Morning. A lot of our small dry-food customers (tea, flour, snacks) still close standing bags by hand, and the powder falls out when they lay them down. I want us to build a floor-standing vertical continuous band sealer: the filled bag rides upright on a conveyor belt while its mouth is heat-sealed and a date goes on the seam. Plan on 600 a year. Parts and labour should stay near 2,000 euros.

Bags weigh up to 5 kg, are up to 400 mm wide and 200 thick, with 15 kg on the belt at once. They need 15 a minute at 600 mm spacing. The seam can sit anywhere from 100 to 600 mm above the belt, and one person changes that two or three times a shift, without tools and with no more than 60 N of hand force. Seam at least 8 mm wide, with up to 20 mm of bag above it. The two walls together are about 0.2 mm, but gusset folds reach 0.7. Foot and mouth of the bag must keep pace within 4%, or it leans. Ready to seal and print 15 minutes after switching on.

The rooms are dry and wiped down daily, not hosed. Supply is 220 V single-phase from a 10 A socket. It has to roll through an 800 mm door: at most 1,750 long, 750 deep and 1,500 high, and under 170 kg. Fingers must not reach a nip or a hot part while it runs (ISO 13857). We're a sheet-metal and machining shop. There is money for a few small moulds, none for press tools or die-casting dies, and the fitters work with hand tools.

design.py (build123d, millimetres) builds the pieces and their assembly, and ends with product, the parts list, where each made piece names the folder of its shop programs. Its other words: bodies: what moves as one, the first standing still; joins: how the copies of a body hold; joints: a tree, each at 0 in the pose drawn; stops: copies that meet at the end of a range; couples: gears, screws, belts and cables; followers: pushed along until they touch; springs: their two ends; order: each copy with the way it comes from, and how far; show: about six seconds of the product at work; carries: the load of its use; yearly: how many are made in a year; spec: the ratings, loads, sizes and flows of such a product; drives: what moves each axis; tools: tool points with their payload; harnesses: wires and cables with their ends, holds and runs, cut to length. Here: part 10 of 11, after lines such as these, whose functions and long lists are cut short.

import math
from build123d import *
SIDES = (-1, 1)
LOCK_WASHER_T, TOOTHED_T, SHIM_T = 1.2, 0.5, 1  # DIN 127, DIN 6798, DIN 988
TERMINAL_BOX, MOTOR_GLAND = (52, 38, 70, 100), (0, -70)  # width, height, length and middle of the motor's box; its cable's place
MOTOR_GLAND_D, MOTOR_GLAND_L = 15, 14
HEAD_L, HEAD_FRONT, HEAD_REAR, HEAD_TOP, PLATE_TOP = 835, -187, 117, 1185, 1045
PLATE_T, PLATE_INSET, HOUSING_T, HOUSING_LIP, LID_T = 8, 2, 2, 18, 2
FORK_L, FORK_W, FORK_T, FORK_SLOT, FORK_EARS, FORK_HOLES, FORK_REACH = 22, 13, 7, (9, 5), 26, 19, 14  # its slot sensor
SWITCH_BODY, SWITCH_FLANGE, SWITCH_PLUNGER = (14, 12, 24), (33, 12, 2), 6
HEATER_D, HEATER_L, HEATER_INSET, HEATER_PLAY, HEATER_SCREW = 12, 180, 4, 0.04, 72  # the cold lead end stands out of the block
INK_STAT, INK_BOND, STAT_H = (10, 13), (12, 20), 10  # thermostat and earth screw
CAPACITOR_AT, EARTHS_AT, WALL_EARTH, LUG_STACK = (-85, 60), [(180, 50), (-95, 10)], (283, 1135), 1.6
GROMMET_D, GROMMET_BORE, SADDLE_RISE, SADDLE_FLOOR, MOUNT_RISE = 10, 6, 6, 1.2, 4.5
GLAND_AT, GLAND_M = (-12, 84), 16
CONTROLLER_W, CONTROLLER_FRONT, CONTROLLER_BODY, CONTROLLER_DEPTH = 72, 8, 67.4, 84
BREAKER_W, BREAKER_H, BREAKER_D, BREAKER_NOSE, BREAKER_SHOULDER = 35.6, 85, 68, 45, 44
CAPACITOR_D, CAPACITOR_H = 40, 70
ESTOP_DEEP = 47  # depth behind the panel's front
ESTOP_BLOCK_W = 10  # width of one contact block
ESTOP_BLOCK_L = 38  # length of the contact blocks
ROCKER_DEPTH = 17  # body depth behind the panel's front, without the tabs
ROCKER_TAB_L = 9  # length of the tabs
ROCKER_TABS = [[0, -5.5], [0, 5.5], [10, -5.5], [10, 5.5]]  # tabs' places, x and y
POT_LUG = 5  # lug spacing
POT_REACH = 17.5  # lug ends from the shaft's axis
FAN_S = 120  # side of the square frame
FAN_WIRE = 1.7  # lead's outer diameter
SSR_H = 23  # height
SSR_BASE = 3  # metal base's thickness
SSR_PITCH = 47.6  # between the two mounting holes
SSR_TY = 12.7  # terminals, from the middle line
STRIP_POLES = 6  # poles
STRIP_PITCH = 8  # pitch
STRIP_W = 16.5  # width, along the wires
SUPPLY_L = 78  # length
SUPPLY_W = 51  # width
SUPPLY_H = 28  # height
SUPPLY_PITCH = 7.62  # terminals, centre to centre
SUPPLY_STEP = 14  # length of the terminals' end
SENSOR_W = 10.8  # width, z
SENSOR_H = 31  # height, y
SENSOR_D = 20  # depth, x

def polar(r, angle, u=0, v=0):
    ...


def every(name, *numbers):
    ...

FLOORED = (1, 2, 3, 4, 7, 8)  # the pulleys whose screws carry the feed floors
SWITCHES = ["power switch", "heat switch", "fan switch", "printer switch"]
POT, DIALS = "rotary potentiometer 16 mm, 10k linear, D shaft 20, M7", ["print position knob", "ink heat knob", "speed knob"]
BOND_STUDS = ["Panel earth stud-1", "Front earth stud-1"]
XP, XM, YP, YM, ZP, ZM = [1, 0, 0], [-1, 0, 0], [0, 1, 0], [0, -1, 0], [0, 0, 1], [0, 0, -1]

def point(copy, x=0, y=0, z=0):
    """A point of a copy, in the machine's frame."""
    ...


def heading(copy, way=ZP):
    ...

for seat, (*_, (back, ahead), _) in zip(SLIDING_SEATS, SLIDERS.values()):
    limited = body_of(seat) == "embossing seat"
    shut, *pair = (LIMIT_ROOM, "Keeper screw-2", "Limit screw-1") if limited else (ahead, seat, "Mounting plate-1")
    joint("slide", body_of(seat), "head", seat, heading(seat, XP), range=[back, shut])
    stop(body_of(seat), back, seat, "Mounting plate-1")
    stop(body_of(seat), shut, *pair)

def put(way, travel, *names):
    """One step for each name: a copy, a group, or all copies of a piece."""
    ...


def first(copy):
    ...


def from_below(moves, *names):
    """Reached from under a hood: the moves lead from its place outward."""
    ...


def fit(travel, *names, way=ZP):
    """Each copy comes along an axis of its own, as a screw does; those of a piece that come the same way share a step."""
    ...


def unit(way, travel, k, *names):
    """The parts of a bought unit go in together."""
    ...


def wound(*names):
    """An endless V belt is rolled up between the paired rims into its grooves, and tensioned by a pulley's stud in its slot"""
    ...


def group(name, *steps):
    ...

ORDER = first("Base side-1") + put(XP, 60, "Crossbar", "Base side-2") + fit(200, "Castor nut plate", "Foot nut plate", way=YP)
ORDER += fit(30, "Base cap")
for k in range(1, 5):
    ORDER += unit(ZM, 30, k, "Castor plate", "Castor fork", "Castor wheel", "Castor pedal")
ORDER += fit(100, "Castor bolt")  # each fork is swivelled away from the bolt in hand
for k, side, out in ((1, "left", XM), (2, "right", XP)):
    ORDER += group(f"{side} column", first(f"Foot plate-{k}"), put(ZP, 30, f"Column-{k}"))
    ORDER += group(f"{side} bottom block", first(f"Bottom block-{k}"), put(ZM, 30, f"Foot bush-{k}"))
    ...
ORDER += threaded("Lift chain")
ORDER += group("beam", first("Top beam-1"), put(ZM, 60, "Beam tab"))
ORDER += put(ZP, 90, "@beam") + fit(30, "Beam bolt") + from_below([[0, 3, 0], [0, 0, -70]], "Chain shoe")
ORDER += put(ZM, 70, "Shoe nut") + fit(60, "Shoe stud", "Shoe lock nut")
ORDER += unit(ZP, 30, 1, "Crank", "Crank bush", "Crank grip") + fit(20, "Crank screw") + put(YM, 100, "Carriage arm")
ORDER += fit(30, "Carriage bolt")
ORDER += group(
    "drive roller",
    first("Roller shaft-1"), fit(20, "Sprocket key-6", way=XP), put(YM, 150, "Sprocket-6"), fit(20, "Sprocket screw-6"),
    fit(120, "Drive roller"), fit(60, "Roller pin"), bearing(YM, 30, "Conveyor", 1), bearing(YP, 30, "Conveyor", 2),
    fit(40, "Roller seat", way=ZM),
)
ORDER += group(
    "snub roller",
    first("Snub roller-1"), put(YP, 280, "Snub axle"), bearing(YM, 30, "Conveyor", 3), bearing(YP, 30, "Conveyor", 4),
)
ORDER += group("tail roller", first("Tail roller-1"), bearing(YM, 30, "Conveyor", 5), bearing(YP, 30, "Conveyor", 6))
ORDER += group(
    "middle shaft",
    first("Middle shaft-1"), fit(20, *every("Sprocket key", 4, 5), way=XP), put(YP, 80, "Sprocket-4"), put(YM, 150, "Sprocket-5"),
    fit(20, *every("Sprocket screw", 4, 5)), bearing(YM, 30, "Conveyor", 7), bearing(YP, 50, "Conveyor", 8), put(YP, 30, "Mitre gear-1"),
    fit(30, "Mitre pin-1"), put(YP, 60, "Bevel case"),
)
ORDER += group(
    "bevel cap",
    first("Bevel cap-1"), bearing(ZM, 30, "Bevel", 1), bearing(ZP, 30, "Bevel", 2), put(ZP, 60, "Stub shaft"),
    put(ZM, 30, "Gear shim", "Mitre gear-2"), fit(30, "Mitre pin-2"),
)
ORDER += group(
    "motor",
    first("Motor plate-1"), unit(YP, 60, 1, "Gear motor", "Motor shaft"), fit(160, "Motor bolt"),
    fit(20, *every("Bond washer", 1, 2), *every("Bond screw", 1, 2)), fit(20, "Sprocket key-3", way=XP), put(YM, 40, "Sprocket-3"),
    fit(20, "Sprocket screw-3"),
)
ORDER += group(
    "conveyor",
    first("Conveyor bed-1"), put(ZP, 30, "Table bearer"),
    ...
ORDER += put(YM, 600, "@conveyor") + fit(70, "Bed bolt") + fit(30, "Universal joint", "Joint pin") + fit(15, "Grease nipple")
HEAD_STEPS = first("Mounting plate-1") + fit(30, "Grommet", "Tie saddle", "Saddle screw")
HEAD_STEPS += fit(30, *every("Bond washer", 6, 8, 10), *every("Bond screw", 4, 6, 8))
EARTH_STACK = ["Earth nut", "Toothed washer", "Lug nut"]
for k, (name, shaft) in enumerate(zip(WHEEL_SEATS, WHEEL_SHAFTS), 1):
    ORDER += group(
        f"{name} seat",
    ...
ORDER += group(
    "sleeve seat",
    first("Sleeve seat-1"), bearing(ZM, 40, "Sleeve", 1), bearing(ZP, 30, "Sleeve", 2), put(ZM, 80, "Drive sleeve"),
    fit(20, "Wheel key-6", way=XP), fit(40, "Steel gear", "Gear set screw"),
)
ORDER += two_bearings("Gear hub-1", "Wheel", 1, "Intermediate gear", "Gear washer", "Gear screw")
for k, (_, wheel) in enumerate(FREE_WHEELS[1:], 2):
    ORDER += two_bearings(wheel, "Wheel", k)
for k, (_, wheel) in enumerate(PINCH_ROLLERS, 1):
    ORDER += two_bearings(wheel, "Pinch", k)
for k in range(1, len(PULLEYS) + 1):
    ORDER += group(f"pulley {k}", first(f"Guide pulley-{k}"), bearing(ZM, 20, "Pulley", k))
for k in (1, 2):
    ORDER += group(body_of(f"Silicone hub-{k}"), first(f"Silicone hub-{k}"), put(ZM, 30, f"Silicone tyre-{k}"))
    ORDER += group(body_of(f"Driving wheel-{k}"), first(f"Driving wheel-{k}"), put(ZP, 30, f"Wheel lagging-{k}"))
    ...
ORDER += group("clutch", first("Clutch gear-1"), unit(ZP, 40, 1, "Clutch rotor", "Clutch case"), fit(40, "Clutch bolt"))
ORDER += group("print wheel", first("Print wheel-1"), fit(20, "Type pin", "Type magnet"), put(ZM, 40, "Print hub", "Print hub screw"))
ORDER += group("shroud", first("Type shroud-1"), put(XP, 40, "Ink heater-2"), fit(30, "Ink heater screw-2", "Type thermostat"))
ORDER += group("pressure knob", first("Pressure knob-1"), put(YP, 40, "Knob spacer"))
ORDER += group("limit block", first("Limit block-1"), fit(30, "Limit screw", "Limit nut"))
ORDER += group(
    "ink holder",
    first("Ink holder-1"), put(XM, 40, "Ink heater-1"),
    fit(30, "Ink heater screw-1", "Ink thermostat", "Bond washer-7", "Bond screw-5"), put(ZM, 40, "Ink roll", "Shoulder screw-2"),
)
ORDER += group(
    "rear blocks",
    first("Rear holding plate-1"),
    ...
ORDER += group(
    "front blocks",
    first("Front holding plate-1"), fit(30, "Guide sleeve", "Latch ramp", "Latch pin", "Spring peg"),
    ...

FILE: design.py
ORDER += group(
    "head",
    HEAD_STEPS, fit(40, "Seat screw"), put(ZP, 80, "@sleeve seat"), fit(15, "Sleeve seat screw"),
    fit(60, "Gear stud", "Rear pinch stud", "Guard post"), fit(20, "Stud screw", "Post screw"),
    put(ZM, 60, "@front idler seat", "@rear idler seat", "Slide seat"), fit(20, "Seat keeper", "Wheel stud", "Front pinch stud"),
    fit(40, "Idler keeper screw", "Keeper screw", "Idler spring", "Embossing spring", "Pinch spring"),
    put(YM, 20, "Spring cup", "Pressure bracket"), put(XM, 10, *every("Spring stop", 1, 2)),
    put(ZM, 70, "@ink holder", "Shoulder screw-1", "Ink bracket"), put(YP, 10, "Ink spring", "Spring stop-3"), fit(50, "Lug screw"),
    fit(20, "Stud bolt"), fit(60, "Exit stud", "Carrier stud"),
    put(YM, 50, "@pressure knob"), put(ZP, 70, "@limit block", "Limit block screw"), put(ZM, 50, "Ink stop nut"), fit(50, "Ink screw"),
    put(ZP, 70, *every("Driven gear"), "@intermediate gear", "@coder gear", "@clutch", "Park vane"), fit(20, "Clutch screw"),
    put(ZP, 130, "Park bracket", "Park bracket screw"), put(XM, 60, "Park sensor"), fit(20, "Park sensor screw"),
    put(YP, 40, "@rear blocks"), put(YM, 40, "@front blocks"), fit(60, "Holding screw"),
    put(ZM, 60, *every("Block spacer", 4, 5), *every("Block insulator")[4:], "@shroud"), fit(40, "Shroud washer", "Shroud screw"),
    put(ZM, 60, "@front driving", "@rear driving", "@silicone wheel", "@backing wheel", "@print wheel", "@front idler", "@rear idler",
        "@embossing roller", "@front pinch", "@rear pinch", *[f"@pulley {k}" for k in range(5, 9)]),
    fit(40, "End washer", "Lock washer", "End screw", "Pinch washer", "Pinch screw", *every("Pulley washer", 5, 6),
        *every("Pulley screw", 5, 6)),
    put(ZM, 60, *every("Sealing band")), wound("Guide belt"), unit(ZP, 60, 1, "Fan frame", "Fan rotor"),
    unit(ZP, 60, 1, "Relay base", "Relay body", "Relay terminals"),
    *[unit(ZP, 60, k, "Strip housing", "Strip tubes", "Strip screws") for k in (1, 2)], fit(70, "Sensor post"),
    unit(ZM, 30, 1, "Sensor housing", "Sensor lens"), unit(ZM, 40, 1, "Hatch switch", "Hatch plunger"),
    fit(30, "Sensor screw", "Hatch switch screw"),
    fit(60, "Fan screw", "Relay screw", "Strip fixing screw", "Power supply", "Supply washer", "Supply screw", "Capacitor", "Standoff",
        "Board post", "Control board", "Board screw", "Cable gland"),
    fit(30, "Earth stud", *[copy for name in EARTH_STACK for copy in every(name, 1, 2)]),
)
PANEL_STEPS = first("Control panel-1") + put(YP, 20, "Panel stud", "Panel earth stud", "Bond washer-3", "Bond nut-1")
PANEL_STEPS += put(YM, 60, "Stop disc") + unit(YM, 60, 1, "Estop body", "Estop head") + put(YP, 60, "Estop nut", "Estop contacts")
for k in range(1, len(SWITCHES) + 1):
    PANEL_STEPS += unit(YM, 40, k, "Rocker housing", "Rocker")
for k in range(1, len(DIALS) + 1):
    PANEL_STEPS += unit(YP, 40, k, "Pot body", "Pot shaft")
ORDER += group(
    "panel",
    PANEL_STEPS, put(YM, 40, "Pot nut", "Dial knob"), unit(YM, 100, 1, "Controller case", "Controller digits", "Controller keys"),
    put(YP, 100, "Controller clamp"),
)
ORDER += group("right end", first("Right end-1"), put(XM, 20, "End bar"))
ORDER += group("breaker", first("Breaker rail-1"), put(YP, 90, "Breaker"))
ORDER += group(
    "housing",
    first("Housing-1"), fit(10, "Housing nut", "Lid nut"), put(XM, 20, "Left end"), put(XP, 30, "@right end", "Rating plate"),
    put(YM, 40, "@breaker"), fit(15, "Rail screw", "Rail nut"), from_below([[0, 40, 0], [0, 0, -80]], every("Tie mount")[-1]),
    fit(15, *every("Tie mount")[:-1], "Wall earth stud", *[f"{name}-3" for name in EARTH_STACK]), fit(40, "Mains inlet", "Panel frame"),
    from_below([[0, 25, 0], [0, 0, -140]], "Front earth stud", "Bond washer-4", "Bond nut-2"), put(YM, 100, "@panel"),
    from_below([[0, 25, 0], [0, 0, -140]], "Panel nut"),
)
ORDER += put(YM, 320, "@head") + fit(90, "Plate bolt") + put(ZP, 220, "@housing") + fit(90, "Housing screw", "End bar screw")
ORDER += put(ZP, 780, "Vertical shaft") + fit(30, "Shear pin") + fit(20, "Shear pin clip", way=XM) + fit(30, "Hole plug")
ORDER += put(YM, 300, "Service lid") + fit(30, "Lid screw")

# Feed guide, guards, table and rail
ORDER += group(
    "feed guide",
    first("Feed bracket-1"), put(ZP, 40, "Lip guide"), fit(40, "Feed stud", "Feed washer", "Dome nut"),
    put(ZM, 40, *[f"@pulley {k}" for k in range(1, 5)]),
)
ORDER += put(XP, 40, "@feed guide", "Feed bolt") + wound("Feed belt") + fit(30, *every("Pulley washer", *FLOORED))
ORDER += put(ZM, 30, "Front feed floor", "Rear feed floor") + fit(30, *every("Pulley screw", *FLOORED))
ORDER += group("front guard", first("Front guard-1"), fit(20, "Hatch nut"))
ORDER += put(ZM, 90, "@front guard", "Rear guard", "Guard screw", "Type block", "Coder hatch", "Print knob")
ORDER += put(ZP, 40, "Worktable") + fit(15, "Table screw")
ORDER += group("bag rail", first("Bag rail-1"), fit(20, "Rail plug", "Rail pad", "Rail stem"))
ORDER += put(ZP, 200, "Rail post", "Cross clamp") + fit(25, "Post knob", "Clamp set screw") + put(YM, 130, "@bag rail")
ORDER += fit(20, "Stem screw")

# ---------------------------------------------------------------- wiring

# Supplies
#   220 V, 8.2 A  C14 inlet, two-pole C10 breaker, emergency stop, power rocker; this feeds the other rockers and the board
#   24 V, 0.5 A   enclosed 25 W supply, fed from the board's J5 (Supply leads) and back on J10 (24 V leads)
#   5 V, 0.06 A   regulator on the board
#
# Load or input         Rating               Drive or input                                      Harness
#   emergency stop      2 NC, 8.2 A          breaks both poles of all below                      Stop leads, Switch leads
#   hatch switch        1 NO, 0.5 A          breaks the 24 V to J10: coils and both triacs drop   24 V leads
#   seal heaters        2 x 600 W, 5.5 A     heat rocker, thermal cut-out, solid state relay     Heat loom, Front and Rear heater leads
#   thermal cut-out     310 C, 10 A          in the heaters' live                                Cut-out leads
#   thermocouple        type K               controller, which switches the relay                Thermocouple lead, Relay control
#   motor               250 W, 2 A           J2: T3.15A fuse, triac, run capacitor               Motor leads, Motor cable
#   tachometer          12 pulses a turn     J6                                                  Tachometer leads, Motor cable
#   fan                 20 W, 0.13 A         fan rocker, J4: T500mA fuse                         Panel loom, Fan leads
#   ink and type heater 2 x 40 W, 0.36 A     printer rocker, J3: T1A fuse, triac, thermostats    Panel loom, Ink and Type heater leads
#   clutch and brake    24 V, 0.42 A         J7: a transistor for each coil, on in turn          Clutch lead
#   park sensor         5 V                  J11                                                 Clutch lead
#   bag sensor          24 V                 J8                                                  Sensor lead
#   three knobs         5 V                  J9                                                  Knob leads
#
# Earth runs from the inlet to studs in the housing, panel and plate, through the motor cable to the motor, and on to the motor plate.
# Both heating blocks and the ink holder have earth leads of their own; the shroud is bolted to the plate over serrated washers.
# What runs from the housing to the plate is connected through the roof's windows, before the lid goes on.
# With the hatch or the front guard off, motor, clutch and coder heaters are dead.
# After that, a stop or a power cut the board keeps the motor off until the speed knob has been turned back to zero.


def end(copy, by, spot, out, row=None, pitch=None, **more):
    """Wire ends on a copy, in its own coordinates; several stand pitch apart along row."""
    spread = {"row": heading(copy, row)} if row else {}
    return {"on": copy, "by": by, "at": point(copy, *spot), "out": heading(copy, out), **spread,
            **({"pitch": pitch} if pitch else {}), **more}


def on_board(reference, **more):
    return {"board": "Control board-1", "ref": reference, **more}


def terminals(copy, by, spots, out, row):
    """Wire ends at numbered places."""
    middle = [sum(values) / len(spots) for values in zip(*spots.values())]
    return end(copy, by, middle, out, row, pins={str(pin): point(copy, *spot) for pin, spot in spots.items()})


def on_strip(k, side, *poles):
    return terminals(f"Strip tubes-{k}", "ferrule",
                     {pole: ((pole - (STRIP_POLES + 1) / 2) * STRIP_PITCH, side * STRIP_W / 2, 3.4) for pole in poles}, [0, side, 0], XP)


def on_rocker(k, row):
    """Live and neutral, on the lower or the upper pair of tabs."""
    x, y = ROCKER_TABS[2 * row + 1]
    return end(f"Rocker housing-{k}", "spade 6.3", (x, 0, -ROCKER_DEPTH - ROCKER_TAB_L / 2), ZM, YM, 2 * y)


def on_breaker(side):
    return end("Breaker-1", "ferrule", (0, side * BREAKER_H / 2, 24), [0, side, 0], XM, BREAKER_W / 2)


def on_stop(side):
    return end("Estop contacts-1", "ferrule", (0, side * ESTOP_BLOCK_L / 2, 8 - ESTOP_DEEP), [0, side, 0], XP, ESTOP_BLOCK_W)


def on_controller(side, height):
    return end("Controller case-1", "ferrule", (side * (CONTROLLER_BODY / 2 - 5), height, -CONTROLLER_DEPTH), ZM, YP, 7)


def on_relay(side):
    spots = {k: (side * (SSR_PITCH / 2 + 0.5), -s * SSR_TY, SSR_BASE + 0.55 * (SSR_H - SSR_BASE) + 1) for k, s in enumerate(SIDES, 1)}
    return terminals("Relay terminals-1", "fork", spots, [side, 0, 0], ZP)


def on_supply(*screws):
    """Its screws are L, N, earth, 0 V and 24 V."""
    spots = {k: ((SUPPLY_L - SUPPLY_STEP) / 2, 3 - SUPPLY_W / 2 + (screw - 0.5) * SUPPLY_PITCH, SUPPLY_H - 13)
             for k, screw in enumerate(screws, 1)}
    return terminals("Power supply-1", "fork", spots, XP, ZP)


def on_earth(k, out, layer=0):
    stud = (every("Earth stud") + every("Wall earth stud"))[k - 1]
    return {"on": stud, "by": "ring M4", "at": point(f"Toothed washer-{k}", z=TOOTHED_T + layer * LUG_STACK / 2), "out": out,
            "row": heading(f"Toothed washer-{k}")}


def on_bond(k, out, **more):
    post = (every("Bond screw", 1, 2) + BOND_STUDS + every("Bond screw")[2:])[k - 1]
    return {"on": post, "by": "ring M4", "at": point(f"Bond washer-{k}", z=TOOTHED_T), "out": out,
            "row": heading(f"Bond washer-{k}"), **more}


def ties(kind, bundle, *numbers, aside=0):
    rise = {"saddle": SADDLE_RISE, "mount": MOUNT_RISE}[kind] + bundle / 2
    return {f"{kind} {k}": {"tie": f"Tie {kind}-{k}", "at": point(f"Tie {kind}-{k}", y=aside, z=rise),
                            "along": heading(f"Tie {kind}-{k}", XP)} for k in numbers}


def through(grommet):
    return [point(f"Grommet-{grommet}", z=z) for z in (-PLATE_T, 0)]


def pair(nets, a, b, size, amps, colours=("brown", "blue")):
    return [[net, f"{a}.{k}", f"{b}.{k}", f"{size} {colour}", amps] for k, (net, colour) in enumerate(zip(nets.split(), colours), 1)]


def harness(name, after, ends, runs, wires=(), holds=None, **more):
    HARNESSES.append({"name": name, "after": after, "ends": ends, "holds": holds or {}, "runs": runs, "wires": list(wires), **more})


HARNESSES, IN_HOUSING, ON_PLATE = [], "Panel nut-4", "Lug nut-1"
POWER, LIGHT, HOT, EARTH = "1.5 mm2", "0.75 mm2", "0.75 mm2 mica-glass PTFE", "1.5 mm2 green-yellow"
MAINS_A, HEATER_A, MOTOR_A, FAN_A, INK_A = 8.2, 2.7, 2, 0.13, 0.18
HEATER_POLES = {1: (6, 5), 2: (1, 2)}  # each seal heater's neutral and live on the first strip; the cut-out lies between poles 3 and 4

# In the housing
harness(
    "Inlet leads", IN_HOUSING,
    {"inlet": end("Mains inlet-1", "spade 6.3", (0, -2, -20), ZM, XM, 14), "breaker": on_breaker(-1)},
    [["inlet", 90, [260, 62, 1064], [232, 60, 1053], "breaker"]],
    pair("L_IN N_IN", "inlet", "breaker", POWER, MAINS_A),
)
harness(
    "Stop leads", IN_HOUSING,
    {"breaker": on_breaker(1), "stop": on_stop(1)},
    [{"via": ["breaker", 86, "mount 1", 125, "mount 2", 80, "stop"], "cover": "sleeve"}],
    pair("L_CB N_CB", "breaker", "stop", POWER, MAINS_A),
    ties("mount", 6, 1, 2),
)
harness(
    "Switch leads", IN_HOUSING,
    {"stop": on_stop(-1), "power": on_rocker(1, 1)},
    [["stop", 150, [130, -137, 1068], [143, -120, 1100], [166, -122, 1143], "power"]],
    pair("L_STOP N_STOP", "stop", "power", POWER, MAINS_A),
)
harness(
    "Earth leads", IN_HOUSING,
    {"inlet": end("Mains inlet-1", "spade 6.3", (0, 2, -20), ZM), "wall": on_earth(3, ZM)},
    [["inlet", 80, [272, 76, 1090], "wall"]],
    [["PE", "inlet.1", "wall.1", EARTH]],
)
harness(
    "Panel bond", IN_HOUSING,
    {"panel": on_bond(3, XM), "wall": on_bond(4, XP)},
    [["panel", 115, point("Bond washer-3", x=-52, z=16), "wall"]],
    [["PE", "wall.1", "panel.1", EARTH]],
)

# From the housing to the plate
harness(
    "Earth bond", IN_HOUSING,
    {"wall": on_earth(3, ZP, 1), "plate": on_earth(1, YP)},
    [["wall", 280, [250, 100, 1165], [190, 98, 1160], [168, 90, 1110], [178, 80, 1058], "plate"]],
    [["PE", "wall.1", "plate.1", EARTH]],
)
harness(
    "Panel loom", IN_HOUSING,
    {
        "power": on_rocker(1, 0),
        "heat": on_rocker(2, 0),
        "fan": on_rocker(3, 0),
        "printer": on_rocker(4, 0),
        "board": on_board("J1"),
        **{f"{name} out": end(f"Rocker housing-{k}", "spade 6.3", (*ROCKER_TABS[3], -ROCKER_DEPTH - ROCKER_TAB_L / 2), ZM)
           for k, name in ((3, "fan"), (4, "printer"))},
    },
    [
        ["power", 75, [196, -133, 1132], "heat"],
        ["heat", 75, [235, -133, 1128], "fan"],
        ["fan", 75, [274, -133, 1132], "printer"],
        ["printer", 135, [296, -105, 1145], "mount 3"],
        ["printer out", 120, [286, -108, 1153], "mount 3"],
        ["fan out", 105, [262, -108, 1155], "mount 3"],
        {"via": ["mount 3", 90, "mount 4", 200, [125, 0, 1160], [120, 35, 1125], "board"], "cover": "ties"},
    ],
    pair("L N", "power", "heat", POWER, MAINS_A)
    + pair("L N", "heat", "fan", LIGHT, 2.7)
    + pair("L N", "fan", "printer", LIGHT, 2.6)
    + [["L", "printer.1", "board.2", f"{LIGHT} brown", 2.2], ["N", "printer.2", "board.1", f"{LIGHT} blue", 2.7],
       ["L_INK", "printer out.1", "board.3", f"{LIGHT} black", 2 * INK_A], ["L_FAN", "fan out.1", "board.4", f"{LIGHT} grey", FAN_A]],
    ties("mount", 6, 3, 4),
)
harness(
    "Heat loom", IN_HOUSING,
    {
        "heat": on_rocker(2, 1),
        "controller": on_controller(-1, 21),
        "strip": on_strip(1, 1, *range(1, STRIP_POLES + 1)),
        "relay": on_relay(-1),
    },
    [
        ["heat", 85, "mount 5"],
        ["mount 5", 110, [305, -112, 1165], [318, -80, 1145], "controller"],
        {"via": ["mount 5", 105, [306, -105, 1174], "mount 6", 210, [325, 8, 1140], [350, 3, 1080], "strip"], "cover": "ties"},
        ["strip", 62, "relay"],
    ],
    pair("L_HEAT N_HEAT", "heat", "controller", LIGHT, 0.03)
    + [["L_HEAT", "heat.1", "strip.3", f"{POWER} brown", 2 * HEATER_A], ["L_CUTOUT", "strip.4", "relay.2", f"{POWER} brown", 2 * HEATER_A]]
    + [wire for neutral, live in HEATER_POLES.values()
       for wire in (["N_HEAT", "heat.2", f"strip.{neutral}", f"{LIGHT} blue", HEATER_A],
                    ["L_HEATER", "relay.1", f"strip.{live}", f"{LIGHT} black", HEATER_A])],
    ties("mount", 7, 5, 6),
)
harness(
    "Relay control", IN_HOUSING,
    {"controller": on_controller(1, 21), "relay": on_relay(1)},
    [{"via": ["controller", 105, "mount 7", 230, [400, 60, 1155], [375, 92, 1100], "relay"], "cover": "twisted"}],
    pair("SSR+ SSR-", "controller", "relay", "AWG22 600 V", 0.02, ("red", "black")),
    ties("mount", 5, 7),
)
harness(
    "Knob leads", IN_HOUSING,
    {
        **{f"knob {k}": end(f"Pot body-{k}", "solder", (0, 1 - POT_REACH, -3.8), ZM, XP, POT_LUG) for k in (1, 2, 3)},
        "board": on_board("J9"),
    },
    [
        ["knob 3", 100, "right"],
        ["knob 2", 40, "right"],
        ["right", 65, "left"],
        ["knob 1", 38, "left"],
        {
            "via": ["left", 70, "mount 10", 150, [55, -165, 1120], "mount 8", 148, "mount 9", 215, [25, 70, 1165], [90, 78, 1125], "board"],
            "cover": "sleeve",
        },
    ],
    [[net, f"knob {k}.2", f"board.{k + 1}", f"AWG24 {colour}"]
     for k, (net, colour) in enumerate((("POSITION", "white"), ("INK_HEAT", "yellow"), ("SPEED", "violet")), 1)]
    + [[net, f"knob {k}.{lug}", f"knob {k - 1}.{lug}" if k > 1 else f"board.{pin}", f"AWG24 {colour}", 0.002]
       for net, lug, pin, colour in (("+5V", 3, 1, "red"), ("GND", 1, 5, "black")) for k in (1, 2, 3)],
    {"right": {"at": [210, -160, 1070], "along": XM}, "left": {"at": [150, -168, 1072], "along": XM}, **ties("mount", 5, 8, 9, 10)},
)

# On the plate
for k, side, saddle, to_saddle, to_strip in ((1, "Front", 16, 114, 66), (2, "Rear", 17, 81, 55)):
    neutral, live = HEATER_POLES[k]
    harness(
        f"{side} heater leads", ON_PLATE,
        {"heater": end(f"Seal heater-{k}", "lead", (0, 0, HEATER_L), ZP, YP, 3), "strip": on_strip(1, -1, neutral, live)},
        [{"via": ["heater", to_saddle, *through(k), f"saddle {saddle}", to_strip, "strip"], "cover": "white sleeve"}],
        [
            ["L_HEATER", "heater.1", f"strip.{live}", f"{HOT} red", HEATER_A],
            ["N_HEAT", "heater.2", f"strip.{neutral}", f"{HOT} blue", HEATER_A],
        ],
        ties("saddle", 4, saddle),
    )
harness(
    "Cut-out leads", ON_PLATE,
    {
        "strip": {**on_strip(1, -1, 3, 4), "fitted_in_place": True},
        **{name: end("Thermal cutout-1", "spade 4.8", (s * 13, 0, 13.4), [s, 0, 0], after="Thermal cutout-1")
           for s, name in zip(SIDES, ("in", "out"))},
    },
    [["in", 80, *through(3), "saddle 1", 88, "saddle 2"], ["out", 90, *through(4), "saddle 2"], ["saddle 2", 88, "saddle 3", 70, "strip"]],
    [["L_HEAT", "strip.3", "in.1", f"{HOT} white", 2 * HEATER_A], ["L_CUTOUT", "out.1", "strip.4", f"{HOT} white", 2 * HEATER_A]],
    ties("saddle", 4, 1, 2, 3),
)
harness(
    "Thermocouple lead", ON_PLATE,
    {"probe": end("Thermocouple-1", "lead", (0, 0, 8), ZP, XP, 1.2), "controller": on_controller(1, -21)},
    [{"via": ["probe", 80, *through(5), "saddle 14", 69, "saddle 15", 145, [345, -40, 1080], [380, -65, 1094], "controller"],
      "cover": "grey braid"}],
    pair("TC+ TC-", "probe", "controller", "0.25 mm2 PTFE", 0, ("green", "white")),
    ties("saddle", 3, 14, 15),
)
harness(
    "Block bond", "Holding screw-1",
    {"block": on_bond(5, XP, after="Bond screw-3"), "plate": on_bond(6, XP)},
    [["block", 52, [240, -122, 1024], "plate"]],
    [["PE", "plate.1", "block.1", f"{HOT} green-yellow"]],
)
harness(
    "Rear block bond", "Holding screw-1",
    {"block": on_bond(9, XM, after="Bond screw-7"), "plate": on_bond(10, XM)},
    [["block", 52, [92, -68, 1024], "plate"]],
    [["PE", "plate.1", "block.1", f"{HOT} green-yellow"]],
)


def coder_leads(name, k, grommet, saddles, runs, ends=(), wires=()):
    """A coder heater's live lead is crimped to its thermostat's, inside the sleeve."""
    circuit = (("INK", f"board.{2 + k}", "stat.1", "red"), (f"INK_{k}", "stat.2", "heater.1", "white"),
               ("N", "heater.2", f"board.{k}", "blue"))
    harness(
        f"{name} heater leads", ON_PLATE,
        {"heater": end(f"Ink heater-{k}", "lead", (0, 0, 0), ZM, YP, 2),
         "stat": end(f"{name} thermostat-1", "lead", (0, 0, STAT_H), ZP, XP, 2),
         "board": on_board("J3", fitted_in_place=True), **dict(ends)},
        [*runs, {"via": ["saddle 5", 148, "saddle 6", 108, "saddle 7", 125, [60, -54 + 4 * k, 1056], "board"], "cover": "sleeve"}],
        [*[[net, a, b, f"0.25 mm2 PTFE {colour}", INK_A] for net, a, b, colour in circuit], *wires],
        {"fork": {"at": point(f"Grommet-{grommet}", z=-16), "along": ZP}, **ties("saddle", 4, *saddles, aside=2 * SIDES[k - 1])},
    )


coder_leads(
    "Ink", 1, 6, (4, 5, 6, 7),
    [
        {"via": ["heater", 35, "fork"], "cover": "sleeve"},
        ["stat", 42, [-386, -152, 1009], "fork"],
        ["holder", 62, [-372, -170, 1008], "fork"],
        {"via": ["fork", 80, *through(6), "saddle 4", 150, [-250, -166, 1060], "saddle 5"], "cover": "sleeve"},
        ["saddle 5", 66, "plate"],
    ],
    {"holder": on_bond(7, [-1, 0, -0.4]), "plate": on_bond(8, XM, fitted_in_place=True)},
    [["PE", "plate.1", "holder.1", f"{LIGHT} PTFE green-yellow"]],
)
coder_leads(
    "Type", 2, 8, (5, 6, 7),
    [["heater", 49, [-253, -164, 1004], "fork"], ["stat", 29, "fork"], {"via": ["fork", 88, *through(8), "saddle 5"], "cover": "sleeve"}],
)
harness(
    "Fan leads", ON_PLATE,
    {"fan": end("Fan frame-1", "lead", (0, -FAN_S / 2, FAN_WIRE / 2), YM, XP, FAN_WIRE), "board": on_board("J4")},
    [["fan", 130, [-20, -27, 1048], [45, -32, 1052], "board"]],
    pair("FAN N", "fan", "board", "AWG22", FAN_A, ("black", "blue")),
)
harness(
    "Supply leads", ON_PLATE,
    {"board": on_board("J5"), "supply": on_supply(1, 2)},
    [["board", 95, "supply"]],
    pair("L N", "board", "supply", LIGHT, 0.2),
)
harness(
    "Supply earth", ON_PLATE,
    {"plate": on_earth(1, XM, 1), "supply": on_supply(3)},
    [["plate", 80, [160, 25, 1050], "supply"]],
    [["PE", "plate.1", "supply.1", f"{LIGHT} green-yellow"]],
)
harness(
    "24 V leads", ON_PLATE,
    {"board": on_board("J10", fitted_in_place=True), "supply": on_supply(4, 5),
     "switch": end("Hatch switch-1", "lead", (0, 0, SWITCH_BODY[2]), ZP, XP, 3)},
    [
        ["board", 80, [152, 100, 1080], "saddle 19"],
        ["saddle 19", 39, "saddle 18", 65, "supply"],
        {"via": ["switch", 96, *through(9), "saddle 8", 94, [-334, -20, 1056], "saddle 9", 135, [-255, -4, 1058], "saddle 10",
                 84, "saddle 11", 68, "saddle 12", 85, "saddle 13", 175, [90, 97, 1051], "saddle 19"], "cover": "sleeve"},
    ],
    [
        ["+24V_IN", "supply.2", "switch.1", "AWG22 PTFE red", 0.5],
        ["+24V", "switch.2", "board.1", "AWG22 PTFE orange", 0.5],
        ["GND", "supply.1", "board.2", "AWG22 black", 0.5],
    ],
    {**ties("saddle", 3, *range(8, 14), aside=-5.2), **ties("saddle", 4, 18, 19)},
)
harness(
    "Clutch lead", ON_PLATE,
    {
        "clutch": end("Clutch case-1", "lead", (*polar(26, 135), 17), [*polar(1, 135), 0]),
        "board": on_board("J7"),
        "park": end("Park sensor-1", "lead", (FORK_REACH - FORK_L, 0, FORK_T / 2), XM),
        "park plug": on_board("J11"),
    },
    [
        ["clutch", 115, [-345, -100, 1100], "saddle 8", 108, [-337, -12, 1054], "saddle 9", 135, [-255, 0, 1053], "saddle 10",
         72, "saddle 11", 78, "saddle 12", 85, "saddle 13"],
        ["park", 65, "bracket", 100, "saddle 8"],
        ["saddle 13", 120, [35, 96, 1090], "board"],
        ["saddle 13", 150, [40, 104, 1070], [70, 100, 1100], "park plug"],
    ],
    holds={
        **ties("saddle", 6, *range(8, 14), aside=3),
        "bracket": {"tie": "Park bracket-1", "at": point("Park bracket-1", y=1.6, z=55), "along": ZM},
    },
    cables=[
        {
            "kind": "3x0.34 cable",
            "d": 4,
            "from": "clutch",
            "to": "board",
            "cores": [["CLUTCH", "1", "1", "blue", 0.42], ["+24V", "2", "2", "brown", 0.42], ["BRAKE", "3", "3", "black", 0.42]],
        },
        {
            "kind": "3x0.14 sensor cable",
            "d": 2.8,
            "from": "park",
            "to": "park plug",
            "cores": [["+5V", "1", "1", "brown", 0.02], ["PARK", "2", "2", "black", 0.001], ["GND", "3", "3", "blue", 0.02]],
        },
    ],
)
harness(
    "Sensor lead", ON_PLATE,
    {
        "sensor": end("Sensor housing-1", "M8 3", (-0.3 * SENSOR_D, -SENSOR_H / 2 - 11, SENSOR_W / 2), YM, XP),
        "board": on_board("J8", fitted_in_place=True),
    },
    [["sensor", 145, [-316, -28, 990], *through(7), "saddle 9", 135, [-255, -4, 1053], "saddle 10",
      78, "saddle 11", 72, "saddle 12", 85, "saddle 13", 120, [42, 90, 1100], "board"]],
    holds=ties("saddle", 4, *range(9, 14), aside=-2),
    cables=[
        {
            "kind": "3x0.14 sensor cable",
            "d": 3.4,
            "from": "sensor",
            "to": "board",
            "cores": [["+24V", "1", "1", "brown", 0.03], ["GND", "3", "2", "blue", 0.03], ["SENSOR", "4", "3", "black", 0.001]],
        },
    ],
)
harness(
    "Motor leads", ON_PLATE,
    {"board": on_board("J2"), "strip": on_strip(2, -1, 2, 3, 4), "capacitor": end("Capacitor-1", "spade 6.3", (0, -3.5, 75), ZP, XP, 16)},
    [
        ["board", 125, [30, -26, 1064], [-25, -26, 1060], "strip"],
        ["strip", 115, [-55, -24, 1066], [-76, 20, 1074], "can", 95, [-85, 40, 1150], "capacitor"],
    ],
    [
        ["U1", "board.1", "strip.3", f"{LIGHT} brown", MOTOR_A],
        ["N", "board.2", "strip.4", f"{LIGHT} blue", MOTOR_A],
        ["Z2", "strip.2", "capacitor.1", f"{LIGHT} black", 1.2],
        ["U1", "strip.3", "capacitor.2", f"{LIGHT} brown", 1.2],
    ],
    {"can": {"tie": "Capacitor-1", "at": point("Capacitor-1", y=-CAPACITOR_D / 2 - 2.5, z=55), "along": ZP}},
)
harness(
    "Tachometer leads", ON_PLATE,
    {"strip": on_strip(2, -1, 5, 6), "board": on_board("J6")},
    [{"via": ["strip", 150, [-8, -17, 1052], [6, 5, 1052], [20, 65, 1075], "board"], "cover": "sleeve"}],
    [["TACHO", "strip.5", "board.1", "AWG24 white", 0.01], ["GND", "strip.6", "board.2", "AWG24 grey", 0.01]],
)

# From the head to the motor
MOTOR_CORES = [("PE", "green-yellow", 0), ("Z2", "black", 1.2), ("U1", "brown", MOTOR_A), ("N", "blue", MOTOR_A), ("TACHO", "white", 0.01),
               ("GND", "grey", 0.01)]
harness(
    "Motor cable", "Plate bolt-1",
    {
        "motor": end("Gear motor-1", "lead", (*MOTOR_GLAND, TERMINAL_BOX[3] + TERMINAL_BOX[2] / 2 + MOTOR_GLAND_L), ZP),
        "jacket": {"by": "strip", "at": [*GLAND_AT, PLATE_TOP + 15], "along": ZP, "body": "head"},
        "strip": on_strip(2, 1, 2, 3, 4),
        "tacho": on_strip(2, 1, 5, 6),
        "plate": on_earth(2, [*polar(1, 40), 0]),
    },
    [
        ["motor", 805, [-138, 255, 428], [-100, 305, 474], [-52, 322, 539], [-15, 305, 621], [-1, 262, 705], [7, 175, 824], [1, 118, 903],
         [-11, 92, 960], "gland", 35, "jacket", 85, "strip"],
        ["jacket", 135, [-25, 72, 1090], [-52, 48, 1072], "plate"],
        {"via": ["jacket", 80, "tacho"], "cover": "sleeve"},
    ],
    [[net, f"jacket.{k}", "plate.1" if net == "PE" else f"{'tacho' if net in ('TACHO', 'GND') else 'strip'}.{k}", f"0.5 mm2 {colour}", amps]
     for k, (net, colour, amps) in enumerate(MOTOR_CORES, 1)],
    {"gland": {"by": "Cable gland-1", "at": point("Cable gland-1", z=12), "along": ZP}},
    cables=[
        {
            "kind": "6x0.5 flexible cable 600 V",
            "d": 6.7,
            "from": "motor",
            "to": "jacket",
            "cores": [[net, str(k), str(k), colour, amps] for k, (net, colour, amps) in enumerate(MOTOR_CORES, 1)],
        },
    ],
)
harness(
    "Motor bond", "Bond screw-2",
    {"plate": on_bond(1, XP), "motor": on_bond(2, ZM)},
    [["plate", 115, point("Gear motor-1", 94, 8, 18), point("Gear motor-1", 72, 38, 42), "motor"]],
    [["PE", "motor.1", "plate.1", EARTH]],
)
